# Bench-top robot arm with gripper

**Who it is for**
- College workshops and technical clubs that teach motion control. Learners program the arm, watch it work and open it up; it also goes on show at open days.

**What it has to do**
- Pick up and set down parts of up to 0.5 kg, 2 to 40 mm across the grip.
- Take parts off the bench top, gripper pointing straight down, anywhere from 350 to 500 mm from its centre of turning. Stretched out level, reach at least 620 mm.
- Work over at least 280° around its base, and swing half a turn in 2.5 s or less.
- Return to a taught point within 2 mm.
- The heading at which a part lands does not matter.

**When someone presses stop**
- Power to the motors is cut. The arm holds its pose and keeps hold of the part.

**What it must fit**
- The base stays within 600 mm front to back and 300 mm side to side.
- Under 22 kg, so that two people can move it.
- The benches have four holes for M8 bolts on a 160 mm circle, at 45° to the front edge. It is bolted down for work, but must stand on its own, loaded, while it is set up.
- Supply: 36 V DC, 200 W. Commands come over CAN.

**Surroundings and care**
- Indoors, with workshop dust and curious hands. No wiring may flex in the open.
- A technician changes circuit boards with hand tools, and the arm goes back together in the same position.

**Business**
- 40 a year, in small batches.
- A premium product in its field: precision and repairability come before price, but we can't carry the tooling of a mass product.

## Design

**Reaching the bench from a narrow base**

Picking straight down at 350 to 500 mm fixes the geometry. Since a part's heading is free, I need no roll at the wrist. Slew, shoulder, elbow and wrist are enough, and each axis left out takes weight off the arm.

I try links of 280 and 206 mm, with fingertips 48 mm past the wrist and the shoulder 290 mm up. With 1 mm pads round the tips, the wrist stands 49 mm above the bench for a pick. With the upper arm 15° below level, the elbow is at 218 mm, so the forearm drops 169 mm and reaches 118 mm to either side of the elbow. With the shoulder over the slew axis, that gives picks from 152 to 389 mm, which misses the far end. Moving the shoulder 164 mm forward gives 316 to 553 mm without longer links. Full reach is 164 + 280 + 206 + 48 = 698 mm.

The base may be only 300 mm wide. Legs at 45° would have to end about 200 mm out, with feet only 128 mm from the centre in each direction. I set four legs in a flat X, 25° either side of straight ahead. The feet then stand 246 mm ahead and 115 mm to the side, inside 533 × 263 mm. A 10 mm steel disc, 214 mm across, adds 2.8 kg low down and takes the four bench bolts. Bonded 4 mm washers under it stand level with the feet, so the bolts' preload passes by the legs.

**One drive for slew and shoulder**

With the arm level, the load asks 4.9 N × 0.528 m = 2.6 N m of the shoulder; with the links I estimate 5.4 N m. The elbow sees about 1.6 N m and the wrist 4.9 N × 0.042 m = 0.21 N m.

Play decides the reducer. Ten arc minutes at 698 mm is 2 mm, the whole allowance, so ordinary planetary gears are out. I take 100:1 strain wave reducers for the three large joints. A 0.32 N m frameless motor gives 0.32 × 101 × 0.62 = 20 N m at the shoulder. The slew needs less, but the same module there means one set of drawings and 80 modules a year instead of two kinds at 40. An offset motor with a belt would add pulleys, and take housing room that I want for a drive board.

The module is hollow, with a 10 mm lined bore for leads. Its crossed roller bearing carries the slew alone. At the shoulder, a 70 × 90 × 10 ball bearing in the opposite cheek is the second support. Eight M3 screws on a 62 mm circle join the arm to the reducer: at the 30 N m peak each sees 30 / (8 × 0.031) = 121 N, which friction under about 2 kN of preload carries.

**Keeping the elbow thin**

A motor and brake on the elbow's axis would add 21.5 mm to a 28 mm wide arm tip. I put them inside the upper arm, 138 mm back toward the shoulder, with an 18:28 tooth belt to a smaller strain wave set. That gives 0.055 × 156 × 0.6 = 5.1 N m against 1.6. A 40 × 51 × 5 crossed roller bearing carries the forearm, and a hollow axle carries leads through the joint.

The wrist's 12 mm gearmotor lies in the forearm's lower rail. Its 16-tooth pinion drives an idler and a 68-tooth gear on the palm: 0.2 × 4.25 × 0.95 = 0.8 N m. Two 8 × 12 mm ball bearings carry the palm.

**A grip with no wires across the wrist**

The palm turns in a space 36 mm across. A 12 × 56 mm linear actuator of 120 N doesn't fit there, so it lies in the forearm and pulls a 0.8 mm cord between two rollers at the wrist's axis. The cord works a 10 mm lever on one finger; toothed sectors bring the other along, and a spring opens both. Together the fingers get 120 × 10 × 0.87 − 15 = 1,030 N mm, or about 13.5 N at each tip, 38 mm out.

Turning the wrist changes the cord's path by an estimated 0.7 mm. A series spring of 51 N/mm, preloaded to 87 N, gives (120 − 87) / 51 = 0.65 mm of that, and the cord's own stretch has to take the rest. With some 87 N left in the cord, each tip keeps about 9.8 N. With rubber pads at a friction of 0.5 that holds 9.8 N, against the part's 4.9 N.

**Shapes for forty a year**

Lathe and mill make most of the structure from 6061: hub, turntable, drum, drive housings and upper arm. The forearm is 7075, because only 1 mm of wall remains over its motors. The shoulder housing is different. Each half is 434 mm long and 82 mm deep at its foot, so a billet would weigh 14 kg and end mostly as chips. I have both halves and the turret shell sand cast in A356, with draft and machined seats. Ballast, hatch and guards are laser cut; pods, leg collars and clips are printed. No piece needs a mould for thousands.

Bearings, motors, reducers, encoders, brakes, seals and the belt are bought. The reducers are ordered with our bores and bolt circles.

**Leads and stopping**

Supply and CAN enter at the back of the hub and rise through the slew bore, with about 135 mm between clamps in which to twist. From the turret's shelf, two conduits run outside to the housing. Shelf and housing turn together, so the conduits never flex. Each lead parts at a connector in a can under the shelf, which lets the arm come off whole.

Stop drops two relays in series, which cut the motor bus and the brakes' separate line. The brakes then hold 0.2 × 101 = 20 N m at the shoulder and 0.06 × 156 = 9.4 N m at the elbow. A backstop holds the wrist, and the actuator's lead screw keeps the grip.

The relays' coils return through a switch in the hub, whose roller the end of one bench bolt pushes back. Until that bolt is in, motors and brakes get no current. For this the bolts must be 30 to 35 mm longer than the bench top is thick.

**Putting it together, and opening it again**

The two drive modules come first, then hub with legs, turntable, boards and shell. The claw is laid in the near forearm half and closed in; the forearm goes into the upper arm, and that into the housing, which is bolted to the turret. Pins through 2 mm holes set each joint's zero, and dowels bring the arm back to the same heading after service.

A hatch opens the shoulder's board; the far halves of both links lift off for the elbow's and the hand's. The elbow's board costs more work, because that half also carries the motor, the belt and the reducer's screws. So do the main and slew boards: the arm must come off by four screws, and then the shell.

**Check against the brief**

- Payload 0.5 kg: met on torque, with 20, 5.1 and 0.8 N m against 5.4, 1.6 and 0.21.
- Parts of 2 to 40 mm: they fit, as the fingertips open to 45 mm. The jaw is narrower at its root, so the largest parts sit near the tips, between faces that splay outward; how well these hold 0.5 kg is to be tested.
- Bench picks: met, 316 to 553 mm; beside a leg's tip the open fingers need about 320 mm. Reach: met, 698 mm.
- Working angle: met, 320°. Half a turn: met, 2.0 s at 90°/s, with 0.5 s left for ramps. These need 1.57 / 0.5 = 3.1 rad/s², at which 20 N m turns 6.4 kg m²; even 2.7 kg of arm and load at 698 mm and 17.3 kg at 216 mm would make only 2.1.
- Return within 2 mm: to be tested. Play in the two wrist gear meshes alone allows 0.2 × 49 / 17 = 0.6 mm.
- Stop: met by the holding torques above; to be proved on the first arm.
- Base size: met, 533 × 263 mm. The housing's tail sweeps a radius of 216 mm above it, which neighbours must respect.
- Curious hands: missed. Care alone won't save a hand from tail or arm, so before release a clear screen must be added round their whole sweep, with its door switch in the stop circuit. It would be some 1.4 m across and more than 824 mm high. What room the benches have for it, how it is fixed to them and where its door opens must be worked out with the workshops.
- Mass: met by estimate. I first allowed 17 kg; the pieces' volumes and listed weights come nearer 19.5 kg.
- Standing free: met at rest, narrowly. Sideways, the 17.3 kg of base and turret hold it down with 17.3 × 9.81 × 0.115 = 19.5 N m, less about 8 for arm and load. The shoulder can pull more than the remaining 12, so work needs the bolts, and the switch in the hub keeps the current off until one is in. That one stops a fall: 58 mm inside the near feet, it takes at most (30 − 12) / 0.058 = 310 N. The switch can't feel whether the bolt is tight. It closes with the bolt's end some 24 mm above the bench, so the longest bolt can still be 35 − 24 = 11 mm short of tight, which lets the arm lean by 11°. All four must therefore be tightened before work.
- Bench holes, 36 V and CAN: met, with four M8 threads 80 mm from the centre at 45°. 200 W: met by a limit in the controller. The motors' ratings add up to 158 W before losses, but with all axes accelerating, peaks of 8 A would be 288 W. So the controller holds the whole arm to 5.5 A, or 198 W: 0.3 A for the brakes, 0.2 A for the boards, and 5 A that it shares out among the motors. This makes ramps longer when several axes start together; the moves are still to be timed under that limit.
- Dust and wiring: moving leads are enclosed; sealing to be tested, and so is the leads' life in the slew bore, where they twist 160° each way. The wrist is still open: the fingers swing in a 3.6 mm slot without a seal, which leads to the gears and the hand's board. A brush or lip must be added there before release. The upper arm is open too: in the elbow's fork, the belt's lower run passes a 4.4 mm slot that leads to the elbow's board. That slot needs a cover before release.
- Board changes with hand tools: met, with the extra work noted. Back in the same position: met by the dowels, whose play of up to 0.03 mm, 62 mm out under the arm and 85 mm out under the shell, gives 0.03 × 698 × (1/62 + 1/85) = 0.6 mm at the fingertips, against the 2 mm for a taught point.
- Price: not costed. Strain wave reducers and castings put it at the premium end.

The model still lacks the clear screen with its door switch, the wrist's brush or lip, and the cover over the belt's slot at the elbow.

One more trade-off: the upper arm's elbow seats are bored in line through both halves, so these stay a matched pair and a damaged half means replacing both. As repairability comes before price, this stays open until the workshops have been asked; if they refuse, the halves must be made to interchange.

design.py (build123d, millimetres) builds the pieces and their assembly, and ends with product, the parts list, where each made piece names the folder of its shop programs. Its other words: bodies: what moves as one, the first standing still; joins: how the copies of a body hold; joints: a tree, each at 0 in the pose drawn; couples: gears, screws, belts and cables; springs: their two ends; cables: drawn only; order: each copy with the way it comes from, and how far; show: about six seconds of the product at work; stands: false if it is held, hung or bolted down; mounted: what a wall, door or bench holds; yearly: how many are made in a year; spec: the ratings, loads, sizes and flows of such a product; drives: what moves each axis; tools: tool points with their payload; tolerances: datums, sizes and fits that matter, by piece. Part 1 of 5:

FILE: design.py
"""A bench-top arm with slew, shoulder, elbow, wrist and a two-finger claw."""

import functools
import math

from build123d import *


# ---------------------------------------------------------------- axes and pose
SHOULDER_X, SHOULDER_Z = 164, 290
UPPER_ARM, FOREARM = 280, 206
ARM_RISE, ELBOW_FOLD, WRIST_LIFT = 45, 85.6, 16
SHOULDER_RANGE, ELBOW_RANGE, WRIST_RANGE = (-15 - ARM_RISE, 110 - ARM_RISE), (ELBOW_FOLD - 130, ELBOW_FOLD), (-90 - WRIST_LIFT, 90 - WRIST_LIFT)
SLEW_RANGE, CLAW_RANGE, REDUCTION, PAYLOAD = (-160, 160), (-18.6, 16), 100, 0.5
FIT, EASY_FIT = 0.02, 0.05  # off a pilot's radius; the easy one where a whole group is lowered in by hand
PRESS, RING_PRESS, GLUE, SQUEEZE = 0.03, 0.008, 0.03, 0.2  # on a diameter: interference of a pin and of a bearing's ring, play for retaining compound, oversize of a grommet
DOWEL_PLAY, DOWEL_SLIDE = 0.02, 0.4  # in the half that lifts off its dowels
RING_SLIP, TIGHT_REAM = 0.01, 0.02  # under size: a shaft that slides into its bearing, and a hole for a pin that takes blows
MASTER_D = 2  # a pin through a pair of such holes sets a joint's zero: slew ahead, upper arm level, elbow and wrist straight
LEAD_IN, DRAFT = 0.4, 1

# Metric coarse screws: pitch, clearance hole, head diameter, counterbore, key
PITCH = {2: 0.4, 2.5: 0.45, 3: 0.5, 4: 0.7, 5: 0.8, 6: 1, 8: 1.25}
CLEAR = {2: 2.4, 2.5: 2.9, 3: 3.4, 4: 4.5, 5: 5.5, 6: 6.6}
HEAD = {2: 3.8, 2.5: 4.5, 3: 5.5, 4: 7, 5: 8.5, 6: 10}
COUNTERBORE = {2: 4.2, 2.5: 5, 3: 6, 4: 8, 5: 9.5, 6: 11}
KEY = {2: 1.5, 2.5: 2, 3: 2.5, 4: 3, 5: 4, 6: 5}


def polar(r, angle, centre=(0, 0)):
    return (centre[0] + r * math.cos(math.radians(angle)), centre[1] + r * math.sin(math.radians(angle)))


def ring(r, count, first=0, centre=(0, 0)):
    return [polar(r, first + 360 * k / count, centre) for k in range(count)]


def turned_by(points, angle):
    return [polar(math.hypot(x, y), angle + math.degrees(math.atan2(y, x))) for x, y in points]


def grid(x, y, centre=(0, 0)):
    return [(centre[0] + i * x / 2, centre[1] + j * y / 2) for i in (-1, 1) for j in (-1, 1)]


# ---------------------------------------------------------------- base
HUB_R, HUB_BOTTOM, HUB_SHOULDER, HUB_TOP = 119, 14, 57.5, 72.5
CONE_R, CONE_TOP_R = 110, 98
HUB_CELLAR_R, HUB_FLOOR, WELL_R, WELL_FLOOR = 96, 36.5, 84, 43.5
SLEW_OUTPUT_Z = 42
SEAL_BORE, SEAL_OD, SEAL_WIDTH, SEAL_Z = 160, 180, 10, 62.5  # DIN 3760 lip seal
SLEW_RING_OD, SLEW_RING_Z = 172, 56
BALLAST_D, BALLAST_T = 214, 10
BALLAST_SCREWS = [polar(100.5, a) for a in (45, 90, 135, 225, 270, 315)]
ANCHORS, ANCHOR_PAD = ring(80, 4, 45), (8.4, 21)  # M8 bolts through the bench draw the ballast onto DIN 7349 washers, so the legs take no preload; unbolted, 12 N m more would tip it sideways
BOLT_AT, SWITCH_Z = Pos(*ANCHORS[1]) * Rot(0, 0, -45), 25.5  # the end of this bolt closes a roller switch; x inward from the bolt's axis. The bolts are 30 to 35 mm longer than the bench top is thick
SWITCH_HALF, SWITCH_HOLES = 3.2, [(17.3, -4.75), (17.3, 4.75)]
SWITCH_ANGLE_T, SWITCH_ANGLE_SCREWS = 3, [(11.5, 12), (20.5, 12)]
SWITCH_ANGLE_PLACES = [tuple((BOLT_AT * Pos(x, y)).position)[:2] for x, y in SWITCH_ANGLE_SCREWS]
INLET_Z, INLET_SEAT, INLET_FACE_D = 26.5, 117, 20  # M16 x 1.5 socket
INLET_LEADS, PINCH = [(-2.2, 5), (2.6, 4)], 0.3  # supply, and host with stop: where each lies across its clamps, its diameter, and how much they squeeze it
SADDLE, SADDLE_AT, SADDLE_POCKET = (12, 30, 10), (-48, 0), (5.7, 1.5)  # two saddles clamp them under the hub's floor, and two on the main board
SADDLE_SCREWS, SADDLE_FEET = [(0, -7), (0, 7)], [(5, -11.5), (5, 11.5)]
HUB_SADDLE_SCREWS = [(SADDLE_AT[0] + x, SADDLE_AT[1] + y) for x, y in SADDLE_SCREWS]
STOP_R, STOP_POST_D, SLEW_BUFFER, STOP_PIN_D, STOP_LUG_D = 71.5, 12, (20, 10), 10, 16  # the pin meets the post's sleeve 168 degrees to each side
STOP_POST, SLEW_MASTER = (-STOP_R, 0), (-92.5, 0)
PANEL_ANGLE, PANEL_T, PANEL_Z = 66, 1, (17, 54)
PANEL_SLOT_ANGLE, PANEL_SLOT_Z, PANEL_SLOT_W = 26.5, (40, 48), 4

LEG_ANGLES = (25, 155, 205, 335)
LEG_W, LEG_ROOT, LEG_TIP, LEG_SEAT, LEG_TIP_CHAMFER = 22, 123, 291, 34, 4
TONGUE_END, TONGUE_BOTTOM, LEG_SCREW_R, LEG_SCREW_Z = 58, 26, (66, 78), 27.5  # screwed on from below
LEG_SIDE = [(TONGUE_END, TONGUE_BOTTOM), (LEG_ROOT, TONGUE_BOTTOM, 20), (187, 16, 20), (239, 16), (239, LEG_SEAT, 3.2), (LEG_TIP, LEG_SEAT),
            (LEG_TIP, 40.5, 2), (228, 51.5, 60), (LEG_ROOT, 52), (LEG_ROOT, HUB_FLOOR, 3.2), (TONGUE_END, HUB_FLOOR)]
LEG_PANEL = [(LEG_ROOT, 8, 3.2), (213, 8), (197, 39, 12), (LEG_ROOT, 39, 3.2)]
LEG_PANEL_DEPTH, LEG_GROOVE, LEG_GROOVE_DEPTH, LEG_EDGE = 2.5, (153, 46, 46, 2), 1, 1.5  # groove: x, z, length, width
LEG_PIPS, LEG_PIP_D, LEG_PIP_FLOOR = [(282, -7.5), (282, 7.5)], 1.5, 40.5
FOOT_R, FOOT_BALL, FOOT_FLATS, FOOT_HOLE_D, BLOCK_BOTTOM, BLOCK_REAR, BLOCK_GAP = 271.5, 26, 16, 3, 16, 243, 1
BLOCK_SCREW_R, BLOCK_SCREW_Z, BLOCK_DOWEL_R = 255, 25, 282.5
COLLAR_W, COLLAR_T = 55, 3.6

# ---------------------------------------------------------------- turret
TURNTABLE_R, TURNTABLE_Z, TURNTABLE_TOP, TURNTABLE_SPIGOT, SPIGOT_BORE_R = 95, 73, 85, 62, (62, 71)
DRUM_R, DRUM_BORE_R, DRUM_BOTTOM, DRUM_TOP = 88.5, 81.5, 83.5, 177
DRUM_SCREWS = [polar(85, 27.5), *ring(85, 8, 22.5)[1:]]  # one stands off the pitch, so that drum and shell go on one way only
DRUM_DOWELS, DRUM_DOWEL_DEPTH = ring(85, 2, 90), 5  # at both ends; they clock the shell to the turntable
DRUM_PORT_Z, DRUM_PORT_D, GROMMET_BORE, GROMMET_R = 160, 16, 12, (80, 113)
CONNECTOR, CONNECTOR_Z, CAN_DROP = (12, 33), 114.5, 11  # the arm's two leads part at connectors that hang loose in the cans, beside a loop of lead
SHELL_R, SHELF, DECK, DECK_UNDER, SKIRT_BOTTOM, SKIRT_WALL, DECK_BORE = 100.5, 70, 187, 179.5, 86, 7.5, 100
SKIRT_CUT = [(-190, 161), (-122, 149, 200), (-8, 135, 32), (-1, 76), (-190, 76)]
SKIRT_HOLE_D, SKIRT_HOLES = 3.4, [((-53, 0, 148), 90), ((-SHELF, 0, 160), 132)]  # on each side: where its line starts, and its angle
SHELL_LINES, SHELL_LINE_Z, SHELL_LINE_PITCH, SHELL_LINE_ANGLE, SHELL_LINE_W = 7, 90, 4.5, 75, 2
SHELL_LINE_DEPTH, LINE_END_R, SHELL_EDGE = 1.5, 16, 2.5
SHELF_LINE_Z, SHELF_LINE_END, SHELF_LINE_W = 179, -8, 1
NECK_R, NECK_TOP, FOOT_NECK_R = 89, 200, 82
FOOT_SCREWS = grid(54, 112)
NECK_DOWELS, NECK_DOWEL_Z = [(0, 62), (0, -62)], 180  # from the shell through the neck ring into the housing
CANS = [(-126.5, -29), (-126.5, 29)]
CAN_D, CAN_TOP, CAN_BOTTOM, PLUG_BOTTOM, PLUG_NOSE, PLUG_AF, CAN_THREAD = 42, 181, 121, 100, 105, 32, 36
CAN_BORE, CAN_ROOF, CAN_RELIEF, CAN_RELIEF_D, PLUG_NECK, PLUG_BORE, PLUG_FLOOR = 34, 172, (129, 132), 36.6, 124, 28, 103
GLAND_THREAD, FINE_PITCH = 16, 1.5  # EN 60423 M16 x 1.5; the plugs have the same pitch
MAIN_BOARD, MAIN_BOARD_Z, MAIN_HOLES = (116, 100), 120, grid(104, 88)
DRIVE_BOARD, DRIVE_PITCH, BOARD_T = (46, 50), (39, 43), 1.6
DRIVE_HOLES = grid(*DRIVE_PITCH)
DRIVE_PLUGS = {"power in": (-19.3, 8), "CAN in": (-19.3, -8), "power out": (19.3, 8), "CAN out": (19.3, -8), "motor": (-4, 21.3), "brake": (9, 21.3),
               "motor encoder": (-7, -21.5), "joint encoder": (7, -21.5)}
MAIN_PLUGS = {"supply": (-36, -4), "host and stop": (-30, 14), "arm power": (-50, -11.5), "arm CAN": (-50, 11.5), "slew power": (-8, 32), "slew CAN": (-8, 43), "resistor": (34, -42)}
MAIN_PORT_D = 16  # the leads from the inlet pass through the board's middle
STACK_AT, STACK_HEIGHT = (30, 0), 20  # the slew drive board stands on the main board
RESISTOR_AT, RESISTOR_LENGTH = (0, -66), 19
RESISTOR_SCREWS = grid(14.3, 15.9, RESISTOR_AT)[::3]

# ---------------------------------------------------------------- drive module of slew and shoulder, z from its output face
MODULE_D, OUTPUT_D, REDUCER_TOP, MODULE_SEAT, FLANGE_T, FLANGE_R = 90, 69, 21, 43, 4, 51.5
REGISTER_D, REGISTER_Z = 70, 18  # the housing's spigot, which centres the reducer on the rotor's bearings
OUTPUT_SCREWS, REDUCER_SCREWS, FLANGE_SCREWS = ring(31, 8), ring(41, 8, 22.5), ring(48.5, 6, 30)
STATOR_D, STATOR_Z, PLATE_D, PLATE_Z, PLATE_TOP, BRAKE_TOP = 60, 22, 76, 36.5, 42.5, 52
PLATE_SCREWS, BRAKE_SCREWS = ring(34, 4, 45), ring(24.5, 3)
ROTOR_BEARING, FRONT_BEARING_Z = (17, 26, 5), 11  # 6803
ROTOR_SPRING = (23, 25.6, 0.4, 2)  # bore, outside, thickness and room of the wave spring on which the front bearing floats
MODULE_NOSE, ROTOR_SPRING_Z = 8, FRONT_BEARING_Z - ROTOR_SPRING[3]
SHAFT_BORE, SHAFT_END, SHAFT_TOP, SHAFT_FLAT, ROTOR_SEAT = 14, 4.7, 53.5, 8, 22
TUBE_D, TUBE_BORE, TUBE_FLANGE_D, TUBE_LINER_BORE, GUARD_Z, GENERATOR_Z = 13, 11, 56.4, 10, (54, 55.5), (1.5, 8.8)
SHAFT_SEAL = (TUBE_D, 19, 3)  # lip seal, in all three reducers
SHAFT_HUB_BORE = (ROTOR_BEARING[0] + RING_PRESS + GLUE, SHAFT_FLAT + GLUE / 2)
CABLE_WAY_W, REDUCER_SCREW_Z = 16, 7.3

# ---------------------------------------------------------------- shoulder housing, in its side view
HOUSING_HALF, HOUSING_TOP, HOUSING_WALL, CHEEK_R, CHEEK_INSIDE, FORK_X = 28, 346, 5, 56, 18.5, 80
HOUSING_SIDE = [(SHOULDER_X, HOUSING_TOP), (-214, HOUSING_TOP, 7), (-214, 286, 9), (-93, 242, 22), (-86, NECK_TOP, 4), (74, NECK_TOP, 4), (74, 221, 4), (SHOULDER_X, 245)]
FORK = [(FORK_X + 4, NECK_TOP), (240, NECK_TOP), (240, 360), (FORK_X - 11, 360), (FORK_X, 324, 20), (FORK_X, 262, 40), (FORK_X + 4, 240, 40)]  # its top leans back, clear of the raised arm
TAIL_WINDOW = [(-204, 338, 11), (-101, 338, 11), (-101, 259, 11), (-204, 291, 11)]
TAIL_BEVEL, TAIL_LAND, HOUSING_EDGE = 20, 4, 3
HOUSING_ROOM = [(-78, 341, 6), (61, 341, 6), (61, 327, 6), (75, 327, 6), (75, 251, 6), (61, 251, 6), (61, 208, 6), (-74, 208, 6), (-78, 250, 6)]
HOUSING_SCREWS = [(-88, 335), (-88, 266), (72, 336), (69, 243)]  # from the far side
HOUSING_DOWELS, DOWEL_DEPTH = [(69, 226), (-204, 312)], 7
FLARE = [(0, NECK_TOP), (90, NECK_TOP), (90, 207.5), (HOUSING_HALF - 0.5, 229, 30), (HOUSING_HALF - 0.5, 262), (0, 262)]
FOOT_ROOM_R, FOOT_ROOM = 53, [(0, 190), (70, 190), (70, 207), (22, 224, 34), (20, 262), (0, 262)]
BUTTRESS_BLEND, FOOT_EDGE = 8, 2
BUTTRESS, BUTTRESS_TOP = [(-90, 20), (-90, 90), (-59, 90), (-48, HOUSING_HALF - 0.5, 26), (-15, HOUSING_HALF - 0.5), (-15, 20)], 249
FOOT_SEAT_Z, FOOT_RECESS_D = 212, 17
TAB_X, TAB_W, TAB_DROP, TAB_T, TAB_PROUD = (-45.5, 49), 12, 28, 2, 0.4
POD_D, POD_ROOT, POD_LENGTH, POD_SPLAY, POD_DIP, POD_EDGE, CONDUIT_D = 34, (-37, 276), 41, 32, 13, 1.5, 10
CONDUIT_BORE, CONDUIT_BEND, CONDUIT_SEAT, CONDUIT_KNEE = 7, 22, 14, (-124, 40, 247)  # the seat, its depth in pod and gland
POD_SCREWS, POD_PORT = [(-44, 284.5), (-41, 265.5)], ((-40, 275.3), (-24, 279))
HATCH_AT, HATCH, HATCH_OPENING, HATCH_T, HATCH_PITCH = (32, 285), (70, 62), (50, 53), 2, (60, 44)  # in the far wall; it carries the shoulder's board
HATCH_SCREWS, STANDOFF_D, STANDOFF = grid(*HATCH_PITCH, HATCH_AT), 4.2, 10
SHOULDER_BOARD_Z = HOUSING_HALF - STANDOFF
SHOULDER_BEARING, SHOULDER_BEARING_Z = (70, 90, 10), 19.5  # 61814
HEAD_GROOVE_FLOOR, CABLE_WAY_FLOOR = 23, 25  # cable grooves in the cheeks
COVER_END, COVER_W, COVER_T, COVER_SCREWS, COVER_SCREW_Z = -82, 30, 2.5, [(-64, -12), (-64, 12)], 24.6  # from the shoulder's axis: a flush cover shuts the far groove
COVER_PAD_AT, COVER_PAD = (-64, 0), (10, 4.8)  # under it a pad holds the arm's three leads on the groove's floor
ARM_LEAD_D, HAND_LEAD_D = 1.4, 1.6
RETAINER_T, HUB_SCREW_Z, HUB_END, HUB_DOWEL, SHOULDER_MASTER = 6, 29, 38.5, polar(23.2, 112.5), (48.5, 0)
SHOULDER_STOP_R, SHOULDER_STOP_ANGLE, SHOULDER_STOP_D, SHOULDER_BUFFER = 51.5, 240, 5, (8, 6)  # a pin through the far cheek, with a sleeve
OVERRUN, FOLD_OVERRUN = 2, 0.5  # degrees past their ranges at which shoulder and elbow meet their buffers; less where the arm leans back and the elbow folds, so that the buffer gives before the links meet
STOP_GROOVE, STOP_PAD, STOP_PAD_SEAT = (SHOULDER_BUFFER[0] + 0.4, SHOULDER_BUFFER[1] + 1), (14, 7.5, 6), 1  # the sleeve runs in a groove of the arm, and meets a pad of 90 Shore A in each end
STOP_PAD_ANGLES = (SHOULDER_STOP_ANGLE - ARM_RISE - SHOULDER_RANGE[1] - FOLD_OVERRUN, SHOULDER_STOP_ANGLE - ARM_RISE - SHOULDER_RANGE[0] + OVERRUN)
HEAD_SCREWS = [(0, -8), (0, 8)]  # of an encoder's read head
SHOULDER_HEAD_R, SHOULDER_HEAD_ANGLE, SHOULDER_HEAD_PORT, SHOULDER_HEAD_PORT_D, SLEW_HEAD_R = 44, 120, (-48.5, 0), 3.5, 73.5

# Caps: outside radius, disc radius, height, radius and height of the lip inside them, floor, disc thickness, edge radius.
SHOULDER_CAP, ELBOW_CAP, WRIST_CAP = (57, 50, 17, FLANGE_R, FLANGE_T, 1.5, 1, 3), (33, 27.5, 9, 30, 3.5, 1.5, 1, 2), (19.5, 16.5, 8, 17, 4, 1.2, 0.8, 1.2)
LIP_LEAD, LIP_ANGLE, LIP_EDGE = 1, 20, 0.3  # the O-ring's lead-in to ISO 3601-2: length, angle and the radius of its edges
LIP_TAPER, LIP_CREST = LIP_LEAD * math.tan(math.radians(LIP_ANGLE)), LIP_LEAD + LIP_EDGE * math.tan(math.radians(LIP_ANGLE / 2))
CAP_CORD, CAP_SQUEEZE, CAP_GROOVE, CAP_PLAY = 1.5, 0.25, (0.6, 2.6), 0.15  # an O-ring lies in a groove of each cap, and grips the lip
PRY_NOTCH = (6, 0.8)  # underneath
SHOULDER_MARK, ELBOW_MARK, WRIST_MARK = (23.5, 4.6, 57), (12.5, 3.2, 196), (7, 1.6, 257)  # inner radius, width, angle

# ---------------------------------------------------------------- upper arm: x to the elbow, z to the near side
ARM_HALF, ARM_TIP_HALF, ARM_ROOT_R, ARM_TIP_R, FORK_HALF, ARM_EDGE = 18, 14, 58, 33, 8.3, 1.5
ARM_BELLY = [(-2, -66.5), (56, -75.5, 22), (130, -32.5, 32), (168, -30.6)]
ARM_SIDE = [(UPPER_ARM, 27.5), (-3, 72.5, 14), (-40, 40), (-50, -20), (-50, -48, 6), (-22, -63, 70), *ARM_BELLY[1:3], (UPPER_ARM, -25)]
BIG_WINDOW = [(68.5, 51, 3.2), (116, 45, 3.2), (115, -24.5, 3.2), (78.5, -47, 3.2)]
SMALL_WINDOW = [(66, -12, 2.2), (70, -51.5, 3.2), (61.5, -56, 3.2), (46, -46.5, 3.2)]
BAND_START, BAND_LENGTH, BAND_SLANT = 171, 26, -9  # where the arm gets thinner
BAND_PLANE = Plane((BAND_START, 0, 0), x_dir=(*polar(1, BAND_SLANT), 0), z_dir=(*polar(1, BAND_SLANT - 90), 0))
BAND = [(-5, 25), (-5, ARM_HALF), (BAND_LENGTH / 4, ARM_HALF, 40), (BAND_LENGTH * 3 / 4, ARM_TIP_HALF, 40), (170, ARM_TIP_HALF), (170, 25)]
ARM_ROOM = [(8, -34, 3.2), (14, -63, 3.2), (54.5, -70.5, 16), (129, -28, 30), (151, -27, 3.2), (152, -20.5, 3.2), (172, -20.5, 3.2), (174, -27, 3.2), (208, -26, 3.2),
            (223, -8, 8), (243, 3, 3.2), (243, 21, 3.2), (227, 23, 3.2), (226, 33.5, 3.2), (128, 49, 3.2), (127, 42, 3.2), (118.5, 41, 3.2), (117.5, -26, 3.2),
            (62, -59.5, 5), (43, -48, 5), (36.5, -32, 5), (24, -21, 3.2)]
ARM_DEEP_END, ARM_FLOOR, ARM_TIP_FLOOR = 167, 16, 12.5
ARM_UPPER_ROOM = [(21, 46, 3.2), (10, 67.5, 3.2), (61, 59.5, 3.2), (61, 14, 3.2), (47, 14, 3.2), (40, 32, 20)]
ARM_FORK = [(-22, 22), (-34, 45), (50, 45), (50, -50), (-90, -50), (-55.5, -12.5, 6), (-30, 0)]  # from the elbow
ARM_CORE = [(65.5, 44, 1.6), (72, 44), (82, -40), (66, -40), (60, -42), (44.5, -41.5, 1.6), (63.5, -8, 4)]
ARM_SCREWS = [(122, 47), (158, -25), (245, 27.5)]
ARM_SCREW_Z, ARM_FAR_SCREW, ARM_DOWEL, ARM_DOWEL_DEPTH = 11, (65, 56), (90, 53), 5.5  # the elbow's stop pin is the other dowel
SEAM, ARM_SEAM_X, ARM_SEAM_R = 0.2, 8, CHEEK_R + 0.8  # the far half ends clear of the housing's cheek, so that it lifts off in place
ARM_ROOT_SCREWS, ARM_ROOT_DOWEL = [polar(52, a) for a in (110, 180, 250)], (-40, -38)
ARM_CABLE_ANGLE, ARM_WEB, OUTPUT_PILOT = -67.5, 15, 40
STRIP_HALF, STRIP_T, STRIP_KNOBS = 7, 2, [(1, -63.4), (166, -27.3)]
KNOB_R = 2.7
ELBOW_BOARD_AT, ELBOW_BOARD_Z = (190, 7.5), 9
BELT_GUARD, BELT_GUARD_AT, BELT_GUARD_Z, BELT_GUARD_T = (51, 19), (192.5, 0), -8.7, 0.5  # between the belt and the board's leads
BELT_GUARD_SCREWS = ring(11, 2, 0, BELT_GUARD_AT)

# A clip holds the leads on a boss past the shoulder, and one on each side of the elbow. x runs along the leads
CLIP, CLIP_MIDDLE, CLIP_SCREW, CLIP_WAY, CLIP_THREAD = (6, 11.2, 3), (0, 2), (0, 5), (4.8, 1.2), 3.6
ARM_LEAD_TURN, ARM_CLIP_ANGLE = 57, -20
ARM_CLIP = Pos(*polar(13, ARM_CLIP_ANGLE, polar(ARM_LEAD_TURN, ARM_CABLE_ANGLE)), 12.5) * Rot(0, 0, ARM_CLIP_ANGLE)
ELBOW_CLIP, ELBOW_CLIP_BOSS = Pos(232, 13.5, -8.5), [(229, 9.9, 1), (235, 9.9, 1), (235, 24), (229, 24)]
FORE_CLIP, FORE_CLIP_RIB = Pos(37, -14.7, 2.5), [(34, -6), (40.6, -6), (40.6, -27.2), (34, -24.8)]

# ---------------------------------------------------------------- elbow drive
MOTOR_AT, MOTOR_FACE, MOTOR_BACK, MOTOR_PLATE_T = (142, 0), -6, 8, 2.5
MOTOR_SCREWS, MOTOR_PLATE_SCREWS, ELBOW_BRAKE_SCREWS = ring(13, 3), [(-16, 22), (17, 20), (-14, -21)], ring(13, 2, 90)
MOTOR_SLIDE, MOTOR_SCREW_Z = 1, -14
MOTOR_TEETH, INPUT_TEETH, BELT_PITCH, BELT_Z = 18, 28, 2, (-12, -9)  # GT2
MOTOR_SHAFT = (4, 1.5)  # diameter, and its flat from the axis
SPLINE_D, SPLINE_Z, SPLINE_SCREWS, SPIGOT_TOP = 50, (-6.8, -2.3), ring(22, 6), -5.2
FLEXSPLINE_FACE, FLEXSPLINE_BORE, FLEXSPLINE_SCREWS, FORE_WEB, AXLE_PILOT_END = 4.2, 11, ring(8.5, 6), 5, 1.5
CUP_D, CUP_MOUTH, CUP_GROOVE, CUP_GROOVE_D, CUP_CORD, ELBOW_SEAL_Z = 53.6, -5, (-4.3, -3), 51.8, 1, -7.8  # cup and shield close the reducer's grease room
ELBOW_BEARING, ELBOW_BEARING_Z, RETAINER_SCREWS, CLAMP_GAP = (40, 51, 5), 9.5, ring(28, 6, 30), 0.2  # retainer and hub bear on the rings alone
AXLE_BEARING, AXLE_BORE, SLEEVE_D, SLEEVE_FLAT, SLEEVE_Z, ELBOW_PLATE_PILOT = (7, 11, 3), 5, SHAFT_SEAL[0], 6.3, (-12.4, -0.5), 22  # MR117
AXLE_SHIM, AXLE_SPRING = 0.5, (9, 10.8, 0.2, 0.9)  # the third bearing floats in the elbow's plate, on a wave spring that preloads all three and holds the wave generator against its thrust
THIRD_BEARING_Z = SLEEVE_Z[0] - AXLE_SHIM - AXLE_BEARING[2]
AXLE_SPRING_Z, ELBOW_HUB_SEAT = THIRD_BEARING_Z - AXLE_SPRING[3], ELBOW_BEARING[0] - RING_SLIP - RING_PRESS
SEAL_LAND = (-8.4, -4.6)  # the sleeve is round between its two flats
ELBOW_CABLE_ANGLE, ELBOW_PORT, ELBOW_HEAD_PORT, ELBOW_HEAD_PORT_D = -30, ((-21, 13.5), (-15, 13.5)), polar(27.75, 165), 2.8
ELBOW_WIRE_HOLE, AXLE_END, ELBOW_HUB_FLOOR, ELBOW_HUB_SCREWS, ELBOW_RING_Z = polar(14.6, ELBOW_CABLE_ANGLE), -16, 10.4, ring(14.8, 4, 15), (17, 20)
ELBOW_STOP_R, ELBOW_STOP_ANGLE, ELBOW_STOP_D, ELBOW_BUFFER_D, ELBOW_MASTER = 30.4, 135, 4, 7, (28, 0)
ELBOW_STOP = polar(ELBOW_STOP_R, ELBOW_STOP_ANGLE, (UPPER_ARM, 0))
ELBOW_HEAD_R, ELBOW_HEAD_ANGLE, ELBOW_HEAD_SCREWS = 26.2, 120, [(0, -4), (0, 4)]

# ---------------------------------------------------------------- forearm: x to the wrist, z to the near side
FORE_HALF, FORE_FLOOR, FORE_ROOT_R, WRIST_R, WRIST_ROOM_R = 8, 7, 31, 19.5, 18
FORE_EDGE, FORE_SCREW_Z = 0.6, 5
FORE_SIDE = [(0, 25), (FOREARM, 14.3), (FOREARM, -15.2), (104, -33.5, 20), (47, -31, 10), (10, -17)]
FORE_WINDOWS = [[(41.5, 18.7, 2.2), (121, 14.8, 2.2), (99.5, -8.6, 2.2), (44.5, -5.3, 2.2)], [(106.5, -8, 1.6), (126, 12.6, 2.2), (176.5, 9, 2.2), (173.5, -3.7, 2.2)]]
FORE_ROOM = [(20, -5, 2.2), (43, -7, 2.2), (102, -10, 5), (174.8, -5.2, 2.2), (178.5, 6, 2.2), (196, 10, 2.2), (196, -15.3, 2.2), (107, -31.2, 2.2), (106, -25, 2.2),
             (98.5, -25, 2.2), (98, -31.6, 2.2), (47.3, -29.4, 8), (16, -17.5, 2.2)]
ACTUATOR_SEAT = [(47.3, -29.4, 1.6), (45.8, -17.8, 1), (39.5, -18.6, 1), (40.4, -26.8, 1.6)]  # in the near half
FINGER_SLOT, FINGER_SLOT_X = (-0.9, 2.7), 178.5
FORE_NEAR_SCREW, FORE_SCREWS, FORE_DOWELS = (102.5, -29.4), [(35.5, 17), (125, 15.4), (172, 12.8)], [(156, 13.6), (38, 6)]
FORE_SEAM_R, FORE_ROOT_SCREWS = ARM_TIP_R + 0.3, [polar(30.15, a) for a in (5, 35)]  # the far half ends clear of the upper arm's cheek
BAY_COVER, BAY_BACK, BAY_FLOOR = [(48.1, -6.4, 3.1), (102, -9.1, 20), (153, -5.85, 3.1), (153, -23.9, 3.1), (104, -32.7, 20), (66, -31.1, 3.1)], -13.5, -12.5  # the board's bay in the far half
BAY_ENDS, BAY_RAIL = [(45, -1), (70.5, -35.5), (152, -35.5), (152, -1)], [(43, -1), (43, -36), (156, -36), (156, -1)]  # beside the bay the rail keeps square edges
HAND_BOARD = [(51.5, -8.1), (102, -10.9), (151.3, -7.5), (151.3, -22.6), (107.8, -30.4), (106.8, -24.3), (97.8, -24.3), (97.3, -31), (67.2, -29.7)]
HAND_PLUGS = {"supply": (61.5, -12), "wrist motor": (91.5, -27.5), "wrist encoder": (146.3, -11), "claw motor": (81, -27.2)}
HAND_HOLES, HAND_BOARD_Z = [(70, -22.5), (146, -18.6)], -11

# ---------------------------------------------------------------- wrist and claw: x along the claw
MODULE, WRIST_TEETH, IDLER_TEETH, PINION_TEETH, BACKLASH = 0.5, 68, 30, 16, 0.05
GEAR_Z, GEAR_BACK, TRAIN_ANGLE, WRIST_MOTOR_TILT = -3.7, -6.7, 201.5, 10
IDLER_AT = polar(MODULE * (WRIST_TEETH + IDLER_TEETH) / 2, TRAIN_ANGLE, (FOREARM, 0))
PINION_AT = polar(MODULE * (IDLER_TEETH + PINION_TEETH) / 2, TRAIN_ANGLE, IDLER_AT)
MOTOR_D, MOTOR_Z = 12, 0.9  # the wrist's motor and the claw's actuator lie in the forearm's lower rail
WRIST_MOTOR_FACE, WRIST_MOTOR_HEAD, WRIST_MOTOR_END, IDLER_Z = -3, (-10, 5.3, 11), -65, (-6.4, -3.9)  # head: from, to, width
WRIST_MOTOR_HOLES, WRIST_HEAD_HOLE = [(-7.7, -2.7), (-7.7, 2.7)], (-0.5, -3.6)
WRIST_BEARING, IDLER_BEARING = (8, 12, 3.5), (6, 10, 2.5)  # MR128, MR106
WRIST_SEAT = WRIST_BEARING[1] - RING_PRESS
WRIST_ENCODER_SCREWS, WRIST_PORT, WRIST_MASTER, MAGNET_SEAT, PINION_BORE = ring(9.5, 2, 90), [(-9.5, -1), (-14.4, -1.5)], (0, 12), (5.1, 2), (3, 1.25)

# The actuator pulls a cord, which passes the wrist's axis between two rollers and closes the upper finger by a lever; two sectors take the lower one along, and a spring opens both
ACTUATOR_AT, ACTUATOR_SLOPE, ACTUATOR_BODY, ACTUATOR_NOSE, ACTUATOR_STROKE = (48, -22.8), 7.8, 49.5, 55.5, (-6.7, 3.3)
ACTUATOR_HOLES, ACTUATOR_LUG_T, ROD_END, ROD_THREAD = [(-5.3, -1.5), (-5.3, 3.1)], 1.6, 60, 5

# The rod pulls a yoke through a preloaded spring, and a hollow screw in the yoke's front sets the cord's length. The cord ends in a ferrule behind that screw, and in one behind the lever
YOKE, YOKE_WINDOW, YOKE_BACK, YOKE_TRAVEL = (27.3, 10, 4.6), (21.8, 7.8), 2.5, 2.5
YOKE_SCREW, YOKE_SCREW_HEAD, YOKE_SCREW_THREAD = (3, 16), (5, 2), 3.5
SERIES_WIRE, SERIES_D, SERIES_LENGTH = 1.3, 5.8, YOKE_SCREW[1] - YOKE_BACK
ADJUSTER_LENGTH, ADJUSTER_HEAD, ADJUSTER_OUT, FERRULE, CORD_HOLE_D = 6, (4, 2), 1.5, (2, 3), 1  # it stands in the middle of its 3 mm of range
TENDON_D, TENDON_Z, LINER, LINER_LENGTH = 0.8, 3.5, (CORD_HOLE_D, 1.6), 32
LINER_ENDS = [(97, 0, 1.2), (129, -0.6, TENDON_Z)]  # from the actuator's back, as is the ledge in the near half on which the liner is bonded
LINER_PLANE = Plane(LINER_ENDS[0], z_dir=Vector(LINER_ENDS[1]) - Vector(LINER_ENDS[0]))
LINER_LEDGE, LINER_LEDGE_Z = [(103, -0.4), (111, -0.4), (111, 2), (103, 2.5)], 3
PALM_Z, PALM_R, PALM_LOBE, ROLLER, ROLLER_AT, BOSS_R = (4.6, 6.6), 5.4, 6.4, (4, 7, 4), (2.5, 4), 3.8
PIVOT, PIVOT_D, PIVOT_PLAY, DRIVE_PIN, DRIVE_PIN_D, SIDE_PLAY = (10.3, 9.5), 3, 0.03, 6, 2, 0.1
SECTOR_TEETH, SECTOR_COUNT, SECTOR_Z, FINGER_T, LEVER_Z = round(2 * PIVOT[1] / MODULE), 5, (-3.6, -0.6), 3, (2.5, 4.5)
SECTOR_MIDDLE = -90 + 90 / SECTOR_TEETH  # the angle of the middle tooth
LEVER_R, LEVER_ANGLE, LEVER_BLADE = 10, -93, 2
LEVER_EYE = polar(LEVER_R, LEVER_ANGLE)  # where the cord enters the blade
LEVER = [(-3, 3, 2.7), (3, 3, 2.7), (2.6, -7, 2), (LEVER_EYE[0] + LEVER_BLADE, -8.6, 0.5), (LEVER_EYE[0] + LEVER_BLADE, -11.6, 0.5), (LEVER_EYE[0], -11.6, 0.5), (LEVER_EYE[0], -9, 0.5), (-1.8, -6.6, 2)]
SPRING_WIRE, SPRING_D, SPRING_ARM, SPRING_ENDS, SPRING_HOLE_D = 0.5, 4.5, 4.5, (-125, 150), 1  # ends: the angles of the holes in finger and palm, from the lower pivot
FINGER = [(8.9, 1.3, 1.7), (12.5, 1.3, 2.1), (13.6, 11.5, 2), (8, 17.3, 1), (12, 19.8, 2), (16.8, 18.6, 1.5), (19, 15.4, 1), (48, 13.2, 0.5), (45.5, 19.6, 0.8),
          (10, 26.3, 4), (-1.5, 20, 1.5), (6.5, 10, 3)]
FINGER_HOLES = [((34, 17.9), 5.5), ((41.7, 16.9), 4.8)]
PAD, PAD_T = [(20, 12), (52, 10), (52, 18), (46, 15.8), (20.3, 16)], 1  # the part of the finger's rim that is faced with rubber

ADD, CUT, KEEP = Mode.ADD, Mode.SUBTRACT, Mode.INTERSECT
STANDING = (Align.CENTER, Align.CENTER, Align.MIN)


# ================================================================ sketches and features
def rounding(before, corner, after, r):
    """Start, middle and end of the arc that rounds a corner; a negative r gives a chamfer's ends."""
    a, b = (before - corner).normalized(), (after - corner).normalized()
    half = math.acos(max(-1, min(1, a.dot(b)))) / 2
    run = r / math.tan(half) if r > 0 else -r
    return corner + a * run, corner + (a + b).normalized() * (r / math.sin(half) - r) if r > 0 else None, corner + b * run


def edges_along(roundings):
    edges = []
    for (start, middle, end), following in zip(roundings, [*roundings[1:], None]):
        if (start - end).length > 1e-6:
            edges.append(Edge.make_line(start, end) if middle is None else Edge.make_three_point_arc(start, middle, end))
        if following and (end - following[0]).length > 1e-6:
            edges.append(Edge.make_line(end, following[0]))
    return edges


def outline(corners):
    """A face through (x, y) or (x, y, r): r rounds the corner, and a negative r chamfers it."""
    if sum(a[0] * b[1] - a[1] * b[0] for a, b in zip(corners, [*corners[1:], corners[0]])) < 0:
        corners = corners[::-1]
    points = [Vector(c[0], c[1]) for c in corners]
    ends = [rounding(points[k - 1], points[k], points[(k + 1) % len(points)], corner[2] if len(corner) > 2 else 0) for k, corner in enumerate(corners)]
    face = Face(Wire(edges_along([*ends, (ends[0][0], None, ends[0][0])])))
    return face if face.normal_at().Z > 0 else -face


def bent(points, radii):
    """The roundings of an open way through the points."""
    return [(points[0], None, points[0]), *[rounding(*points[k - 1:k + 2], radii[k]) for k in range(1, len(points) - 1)], (points[-1], None, points[-1])]


def half_section(corners):
    """A turned piece's section through (radius, z) corners."""
    return Plane.XZ * outline(corners)


def slot_between(a, b, width):
    along = math.degrees(math.atan2(b[1] - a[1], b[0] - a[0]))
    corners = [polar(width / math.sqrt(2), along + turn, end) for end, turn in ((a, 135), (a, 225), (b, -45), (b, 45))]
    return outline([(*c, width / 2) for c in corners])


def rounded_box(size, r, centre=(0, 0)):
    return outline([(centre[0] + i * size[0] / 2, centre[1] + j * size[1] / 2, r) for i, j in ((-1, -1), (1, -1), (1, 1), (-1, 1))])


def round_inside_corners(sketch, radius):
    """The vertices of the sketch's rim at which it turns inward, rounded."""
    face, corners = sketch.faces()[0], []
    for vertex in face.outer_wire().vertices():
        if sum(face.is_inside(Vector(*polar(0.5, a, (vertex.X, vertex.Y)))) for a in range(2, 360, 10)) > 19:
            corners.append(vertex)
    return face.fillet_2d(radius, corners)


def slab(face, z0, z1, mode=ADD, taper=0, plane=Plane.XY):
    """The face extruded from z0 to z1 along the plane's normal."""
    face = face.faces()[0] if z1 > z0 else -face.faces()[0]
    extrude(plane.offset(z0) * face, abs(z1 - z0), taper=taper, mode=mode)


def posts(places, d, z0, z1, mode=ADD):
    with Locations(*[(x, y, min(z0, z1)) for x, y in places]):
        Cylinder(d / 2, abs(z1 - z0), align=STANDING, mode=mode)


def holes(places, d, z0, z1):
    posts(places, d, z0, z1, CUT)


def tapped(places, d, face, depth):
    """Blind threads from the face, up for a positive depth; the drill goes two pitches further."""
    holes(places, d, face, face + depth)
    holes(places, round(d - PITCH[d], 2), face, face + depth + math.copysign(2 * PITCH[d], depth))


def counterbored(places, d, face, seat, back):
    holes(places, CLEAR[d], face, back)
    holes(places, COUNTERBORE[d], face, seat)


def cones(places, d, face, depth):
    """90 degree mouths, d across at the face, going up for a positive depth."""
    with Locations(*[Location((x, y, face), (0 if depth > 0 else 180, 0, 0)) for x, y in places]):
        Cone(d / 2, d / 2 - abs(depth), abs(depth), align=STANDING, mode=CUT)


def sunk_d(d):
    """The countersink for an ISO 10642 head."""
    return round(2.24 * d + 0.1, 2)


def countersunk(places, d, face, back):
    holes(places, CLEAR[d], face, back)
    cones(places, sunk_d(d), face, math.copysign((sunk_d(d) - CLEAR[d]) / 2, back - face))


def seat(place, d, face, floor):
    """A bore with a lead-in at its mouth."""
    holes([place], d, face, floor)
    cones([place], d + 2 * LEAD_IN, face, math.copysign(LEAD_IN, floor - face))


def dowel_slot(place, toward, d):
    way = math.degrees(math.atan2(toward[1] - place[1], toward[0] - place[0]))
    return slot_between(polar(-DOWEL_SLIDE, way, place), polar(DOWEL_SLIDE, way, place), d + DOWEL_PLAY)


def dowel_seats(pair, d, depth):
    """The slip side of two dowels: a hole for the first, and for the second a slot that points at it."""
    holes(pair[:1], d + DOWEL_PLAY, 0, depth)
    slab(dowel_slot(pair[1], pair[0], d), 0, depth, CUT)


def cross_hole(start, way, d, length):
    with Locations(Plane(start, z_dir=way)):
        Cylinder(d / 2, length, align=STANDING, mode=CUT)


def d_shape(d, flat):
    """A round with a flat, which stands so far from the axis on +x."""
    y = math.sqrt((d / 2) ** 2 - flat**2)
    return Face(Wire([Edge.make_three_point_arc((flat, y), (-d / 2, 0), (flat, -y)), Edge.make_line((flat, -y), (flat, y))]))


def cut_flat(flat, z0, z1):
    slab(outline([(flat, -9), (flat + 3, -9), (flat + 3, 9), (flat, 9)]), z0, z1, CUT)


def cap_lip(radius, height):
    """Section corners of the rim that a cap's O-ring slides onto, from its foot up."""
    return [(radius, 0), (radius, height - LIP_LEAD, LIP_EDGE), (radius - LIP_TAPER, height, LIP_EDGE)]


def gear_outline(teeth, module=MODULE, backlash=BACKLASH, first=0.0, count=None):
    """Involute teeth of 20 degrees, the first one centred on the angle 'first'; with a count, a fan of so many."""
    pitch = module * teeth / 2
    base, root, tip = pitch * math.cos(math.radians(20)), pitch - 1.25 * MODULE, pitch + MODULE
    involute = lambda r: math.degrees(math.tan(math.acos(min(base / r, 1))) - math.acos(min(base / r, 1)))
    half = lambda r: math.degrees((math.pi * module / 2 - backlash) / 2 / pitch) + involute(pitch) - involute(r)
    foot = max(root + 0.1, base)
    radii, edges, rim = (root, foot, (2 * foot + tip) / 3, tip), [], []
    for k in range(count or teeth):
        up, down = ([polar(r, first + 360 * k / teeth + side * half(r)) for r in radii] for side in (-1, 1))
        edges += [Edge.make_line(up[3], down[3]), *[edge for flank in (up, down) for edge in (Edge.make_line(*flank[:2]), Edge.make_three_point_arc(*flank[1:]))]]
        rim.append((up[0], down[0]))
    rim += [((0, 0), (0, 0))] if count else []
    return Face(Wire(edges + [Edge.make_line(rim[k - 1][1], rim[k][0]) for k in range(len(rim))]))


# ================================================================ base
def make_hub():
    with BuildPart() as hub:
        revolve(half_section([
            (12, HUB_FLOOR, -1), (HUB_CELLAR_R, HUB_FLOOR, 2), (HUB_CELLAR_R, HUB_BOTTOM, -0.5), (109, HUB_BOTTOM), (HUB_R, 19.5), (HUB_R, HUB_SHOULDER, -3),
            (CONE_R, HUB_SHOULDER), (CONE_R, 60.5), (CONE_TOP_R, HUB_TOP), (SEAL_OD / 2, HUB_TOP, -1), (SEAL_OD / 2, SEAL_Z), (SLEW_RING_OD / 2 + FIT, SEAL_Z, -LEAD_IN),
            (SLEW_RING_OD / 2 + FIT, SLEW_RING_Z), (WELL_R, SLEW_RING_Z), (WELL_R, WELL_FLOOR), (OUTPUT_D / 2, WELL_FLOOR, -LEAD_IN), (OUTPUT_D / 2, SLEW_OUTPUT_Z), (12, SLEW_OUTPUT_Z, -1)]), Axis.Z)
        for angle in LEG_ANGLES:
            slab(slot_between(polar(80, angle), polar(130, angle), LEG_W + 0.1), HUB_BOTTOM, HUB_FLOOR, CUT)
            holes([polar(r, angle) for r in LEG_SCREW_R], 6, HUB_FLOOR, WELL_FLOOR)
        holes(OUTPUT_SCREWS, CLEAR[3], HUB_FLOOR, SLEW_OUTPUT_Z)
        holes([STOP_POST], STOP_POST_D - TIGHT_REAM, HUB_FLOOR, WELL_FLOOR)
        holes(HUB_SADDLE_SCREWS + SWITCH_ANGLE_PLACES, 3, HUB_FLOOR, WELL_FLOOR)
        holes([SLEW_MASTER], MASTER_D, HUB_TOP - 4, HUB_TOP)
        tapped(BALLAST_SCREWS, 5, HUB_BOTTOM, 11.5)
        cross_hole((-HUB_R - 1, 0, INLET_Z), (1, 0, 0), INLET_FACE_D, HUB_R + 1 - INLET_SEAT)
        cross_hole((-INLET_SEAT, 0, INLET_Z), (1, 0, 0), GLAND_THREAD, 24)
    return hub.part


def make_ballast():
    with BuildPart() as plate:
        posts([(0, 0)], BALLAST_D, 0, BALLAST_T)
        countersunk(BALLAST_SCREWS, 5, 0, BALLAST_T)
        holes(ANCHORS, 8, 0, BALLAST_T)
    return plate.part


def make_lead_saddle():
    """Half of a clamp: x along the leads, z from the joint face. Its pockets take a screw's head or a nut."""
    (length, width, height), (across, depth) = SADDLE, SADDLE_POCKET
    with BuildPart() as saddle:
        Box(length, width, height, align=STANDING)
        fillet(saddle.edges().filter_by(Axis.X).group_by(Axis.Z)[-1], 1)
        for y, d in INLET_LEADS:
            cross_hole((-length / 2, y, 0), (1, 0, 0), d - PINCH, length)
        for z, y in SADDLE_FEET:
            cross_hole((-length / 2, y, z), (1, 0, 0), 2.3, length)
        holes(SADDLE_SCREWS, CLEAR[3], 0, height)
        with BuildSketch(Plane.XY.offset(height)), Locations(*SADDLE_SCREWS):
            RegularPolygon(across / 2, 6, major_radius=False)
        extrude(amount=-depth, mode=CUT)
    return saddle.part

def make_switch_angle():
    """Hangs from the hub's floor beside one bench bolt; x inward from the bolt's axis, z from the floor."""
    inner, t = SWITCH_HALF, SWITCH_ANGLE_T
    with BuildPart() as angle:
        slab(outline([(inner, 0), (17, 0), (17, -t), (inner + t, -t, 1), (inner + t, -20), (inner, -20)]), 7, 25, plane=Plane.YZ)
        holes(SWITCH_ANGLE_SCREWS, CLEAR[3], -t, 0)
        for x, y in SWITCH_HOLES:
            cross_hole((x, inner, SWITCH_Z - HUB_FLOOR + y), (0, 1, 0), 2, t)
    return angle.part


def make_hub_panel():
    with BuildPart() as panel:
        revolve(Rot(0, 0, -PANEL_ANGLE / 2) * half_section([(HUB_R, PANEL_Z[0]), (HUB_R + PANEL_T, PANEL_Z[0]), (HUB_R + PANEL_T, PANEL_Z[1]), (HUB_R, PANEL_Z[1])]), Axis.Z, PANEL_ANGLE)
        for angle in (-PANEL_SLOT_ANGLE, PANEL_SLOT_ANGLE):
            slab(slot_between((0, PANEL_SLOT_Z[0]), (0, PANEL_SLOT_Z[1]), PANEL_SLOT_W), HUB_R - 2, HUB_R + 3, CUT, plane=Plane.YZ.rotated((0, 0, angle)))
    return panel.part


def make_leg_collar():
    inner, outer, top = HUB_R + 0.15, HUB_R + 0.15 + COLLAR_T, HUB_SHOULDER + 0.15
    with BuildPart() as collar:
        revolve(Rot(0, 0, -20) * half_section([(115, 17.1), (inner, 19.4), (inner, top, -3), (CONE_R + 0.3, top), (CONE_R + 0.3, top + 3), (outer, top + 3, -5), (outer, 19), (118, 15), (115, 15)]), Axis.Z, 40)
        with Locations((HUB_R, 0, 0)):
            Box(40, COLLAR_W, 80, align=STANDING, mode=KEEP)
        with Locations((HUB_R, 0, TONGUE_BOTTOM - 0.4)):
            Box(20, LEG_W + 0.5, HUB_FLOOR - TONGUE_BOTTOM + 2.8, align=STANDING, mode=CUT)
    return collar.part


def make_leg():
    """In its side view: x outward from the slew axis, y up."""
    half, below = LEG_W / 2, Plane((0, 0, 0), x_dir=(1, 0, 0), z_dir=(0, 1, 0))
    with BuildPart() as leg:
        slab(outline(LEG_SIDE), -half, half)
        chamfer(leg.edges().filter_by(lambda e: abs(e.center().Z) > half - 0.01), LEG_EDGE)
        x, y, length, width = LEG_GROOVE
        for side in (-1, 1):
            slab(outline(LEG_PANEL), side * half, side * (half - LEG_PANEL_DEPTH), CUT)
            slab(slot_between((x - length / 2, y), (x + length / 2, y), width), side * half, side * (half - LEG_GROOVE_DEPTH), CUT)
            slab(outline([(LEG_TIP + 1, side * (half - LEG_TIP_CHAMFER - 1)), (LEG_TIP + 1, side * (half + 1)), (LEG_TIP - LEG_TIP_CHAMFER - 1, side * (half + 1))]), 0, 60, CUT, plane=below)
        with Locations(below):
            counterbored([(r, 0) for r in LEG_SCREW_R], 6, TONGUE_BOTTOM, LEG_SCREW_Z, HUB_FLOOR)
            tapped([(BLOCK_SCREW_R, 0)], 5, LEG_SEAT, 8.3)
            holes([(BLOCK_DOWEL_R, 0)], 4, LEG_SEAT, LEG_SEAT + 4)
            holes(LEG_PIPS, LEG_PIP_D, LEG_PIP_FLOOR, LEG_PIP_FLOOR + 4)
    return leg.part


def make_foot_block():
    plan = lambda inset: outline([(x, y * (LEG_W / 2 - inset), c) for x, y, c in ((BLOCK_REAR + inset, -1, -7), (LEG_TIP - inset, -1, -LEG_TIP_CHAMFER), (LEG_TIP - inset, 1, -LEG_TIP_CHAMFER), (BLOCK_REAR + inset, 1, -7))])
    with BuildPart() as block:
        slab(plan(0), BLOCK_BOTTOM, LEG_SEAT - BLOCK_GAP)
        slab(plan(LEG_EDGE), LEG_SEAT - BLOCK_GAP, LEG_SEAT)
        counterbored([(BLOCK_SCREW_R, 0)], 5, BLOCK_BOTTOM, BLOCK_SCREW_Z, LEG_SEAT)
        holes([(FOOT_R, 0)], 8, BLOCK_BOTTOM, LEG_SEAT)
        holes([(BLOCK_DOWEL_R, 0)], 4, LEG_SEAT - 6.5, LEG_SEAT)
    return block.part


# ================================================================ turret
def head_screws(places, radius, angle):
    """Where the screws of a read head stand when it is set on that radius."""
    return turned_by([(radius + x, y) for x, y in places], angle)


def make_turntable():
    inner, outer = SPIGOT_BORE_R
    with BuildSketch(Plane.XY.offset(TURNTABLE_SPIGOT)) as relief:
        Circle(outer)
        with Locations((STOP_R, 0)):
            Circle(STOP_LUG_D / 2, mode=CUT)
        fillet(relief.vertices().group_by(Axis.X)[-1], 6.5)
    with BuildPart() as table:
        revolve(half_section([
            (MODULE_D / 2, 77, -LEAD_IN), (inner, 77, 1), (inner, TURNTABLE_SPIGOT), (SEAL_BORE / 2, TURNTABLE_SPIGOT, -1), (SEAL_BORE / 2, TURNTABLE_Z),
            (TURNTABLE_R, TURNTABLE_Z, -0.5), (TURNTABLE_R, DRUM_BOTTOM, -1), (DRUM_BORE_R - FIT, DRUM_BOTTOM), (DRUM_BORE_R - FIT, TURNTABLE_TOP, -LEAD_IN), (MODULE_D / 2, TURNTABLE_TOP, -LEAD_IN)]), Axis.Z)
        extrude(relief.sketch, TURNTABLE_Z - TURNTABLE_SPIGOT, mode=CUT)
        counterbored(DRUM_SCREWS, 4, TURNTABLE_Z, TURNTABLE_Z + 4.5, DRUM_BOTTOM)
        holes(DRUM_DOWELS, 3 + DOWEL_PLAY, TURNTABLE_Z, DRUM_BOTTOM)
        holes(FLANGE_SCREWS, 3, 77, TURNTABLE_TOP)
        tapped(MAIN_HOLES, 3, TURNTABLE_TOP, -7)
        tapped(RESISTOR_SCREWS, 2, TURNTABLE_TOP, -4.8)
        holes([(STOP_R, 0)], STOP_PIN_D - TIGHT_REAM, TURNTABLE_SPIGOT, TURNTABLE_TOP)
        holes([SLEW_MASTER], MASTER_D, TURNTABLE_Z, DRUM_BOTTOM)
        tapped(head_screws(HEAD_SCREWS, SLEW_HEAD_R, 180), 2, TURNTABLE_SPIGOT, 4)
    return table.part


def make_drum():
    with BuildPart() as drum:
        revolve(half_section([(DRUM_BORE_R, DRUM_BOTTOM, -0.5), (DRUM_R - FIT, DRUM_BOTTOM, -LEAD_IN), (DRUM_R - FIT, DRUM_TOP, -0.5), (DRUM_BORE_R, DRUM_TOP, -LEAD_IN)]), Axis.Z)
        for face, way in ((DRUM_BOTTOM, 1), (DRUM_TOP, -1)):
            tapped(DRUM_SCREWS, 4, face, way * 11.2)
            holes(DRUM_DOWELS, 3, face, face + way * DRUM_DOWEL_DEPTH)
        for x, y in CANS:
            way = Vector(x, y).normalized()
            cross_hole(way * 78 + Vector(0, 0, DRUM_PORT_Z), way, DRUM_PORT_D, 14)
    return drum.part


def stadium(radius):
    return slot_between((-SHELF, 0), (0, 0), 2 * radius)


def shell_radius(z):
    return SHELL_R - (DECK - z) * math.tan(math.radians(DRAFT))


def shell_casting(stock=0):
    """The turret's shell as it is poured, with that much stock on the deck and 1.5 on the drum's seat."""
    lean = math.tan(math.radians(DRAFT))
    inside = stadium(SHELL_R - SKIRT_WALL + (DECK_UNDER - 70) * lean)
    with BuildSketch() as crescent:
        add(inside)
        Circle(SHELL_R - 3, mode=CUT)
        fillet(crescent.vertices().group_by(Axis.X)[-1], 4)
    with BuildPart() as shell:
        slab(stadium(shell_radius(DECK + stock)), DECK + stock, SKIRT_BOTTOM, taper=DRAFT)
        for plan, top in ((inside, DRUM_TOP - 1.5), (crescent.sketch, DECK_UNDER)):
            with BuildPart(mode=CUT) as room:
                slab(plan, 70, top, taper=DRAFT)
                fillet(room.edges().group_by(Axis.Z)[-1], 2)
        slab(outline(SKIRT_CUT), -110, 110, CUT, plane=Plane.XZ)
    return shell.part


def shell_line(z, cutter_r):
    """Centre line of the disc cutter for one of the lines on the shell's front."""
    return shell_radius(z) - SHELL_LINE_DEPTH + cutter_r


def skirt_holes():
    """The small holes over the skirt's lower edge: a point outside each, and its way in."""
    ways = [(Vector(start), Vector(polar(1, side * angle))) for start, angle in SKIRT_HOLES for side in (1, -1)]
    return [(start + way * SHELL_R, -way) for start, way in ways]


def make_turret_shell():
    with BuildPart() as shell:
        add(shell_casting())
        chamfer(shell.faces().sort_by(Axis.Z)[-1].edges(), SHELL_EDGE)
        holes([(0, 0)], 2 * DRUM_R, DRUM_TOP - 2, DRUM_TOP)
        seat((0, 0), DECK_BORE, DECK, DRUM_TOP)
        countersunk(DRUM_SCREWS, 4, DECK, DRUM_TOP)
        holes(DRUM_DOWELS, 3 + DOWEL_PLAY, DRUM_TOP, DECK)
        holes(FOOT_SCREWS, 6, DRUM_TOP, DECK)
        holes(NECK_DOWELS, 5, NECK_DOWEL_Z, DECK)
        holes(CANS, CAN_D + 2, DECK_UNDER - 1, CAN_TOP)
        holes(CANS, 16.5, CAN_TOP, DECK)
        for start, way in skirt_holes():
            cross_hole(start, way, SKIRT_HOLE_D, SKIRT_WALL + 2)
        for z in (SHELL_LINE_Z + k * SHELL_LINE_PITCH for k in range(SHELL_LINES)):
            with BuildSketch(Plane.XY.offset(z - SHELL_LINE_W / 2)):
                SlotArc(Edge.make_circle(shell_line(z, LINE_END_R), start_angle=-SHELL_LINE_ANGLE, end_angle=SHELL_LINE_ANGLE), 2 * LINE_END_R)
            extrude(amount=SHELL_LINE_W, mode=CUT)
        r = shell_line(SHELF_LINE_Z, LINE_END_R)
        with BuildSketch(Plane.XY.offset(SHELF_LINE_Z - SHELF_LINE_W / 2)):
            add(outline([(SHELF_LINE_END + LINE_END_R, y * (r + d), LINE_END_R) if end else (-SHELF - r - d, y * (r + d), r + d) for end, y, d in (
                (1, 1, LINE_END_R), (0, 1, LINE_END_R), (0, -1, LINE_END_R), (1, -1, LINE_END_R), (1, -1, -LINE_END_R), (0, -1, -LINE_END_R), (0, 1, -LINE_END_R), (1, 1, -LINE_END_R))]))
        extrude(amount=SHELF_LINE_W, mode=CUT)
    return shell.part


def make_neck_ring():
    with BuildPart() as neck:
        revolve(half_section([(47, DECK - 3), (DECK_BORE / 2 - EASY_FIT, DECK - 3, -LEAD_IN), (DECK_BORE / 2 - EASY_FIT, DECK), (NECK_R, DECK, -0.5), (NECK_R, DECK + 2.5), (FOOT_NECK_R, NECK_TOP - 3),
                              (FOOT_NECK_R - 2, NECK_TOP - 3), (FOOT_NECK_R - 2, NECK_TOP, -0.5), (55, NECK_TOP, -0.5), (55, DECK + 3, 1), (47, DECK + 3)]), Axis.Z)
        holes(FOOT_SCREWS, CLEAR[6], DECK, NECK_TOP)
        holes(NECK_DOWELS, CLEAR[5], DECK, NECK_TOP)
    return neck.part
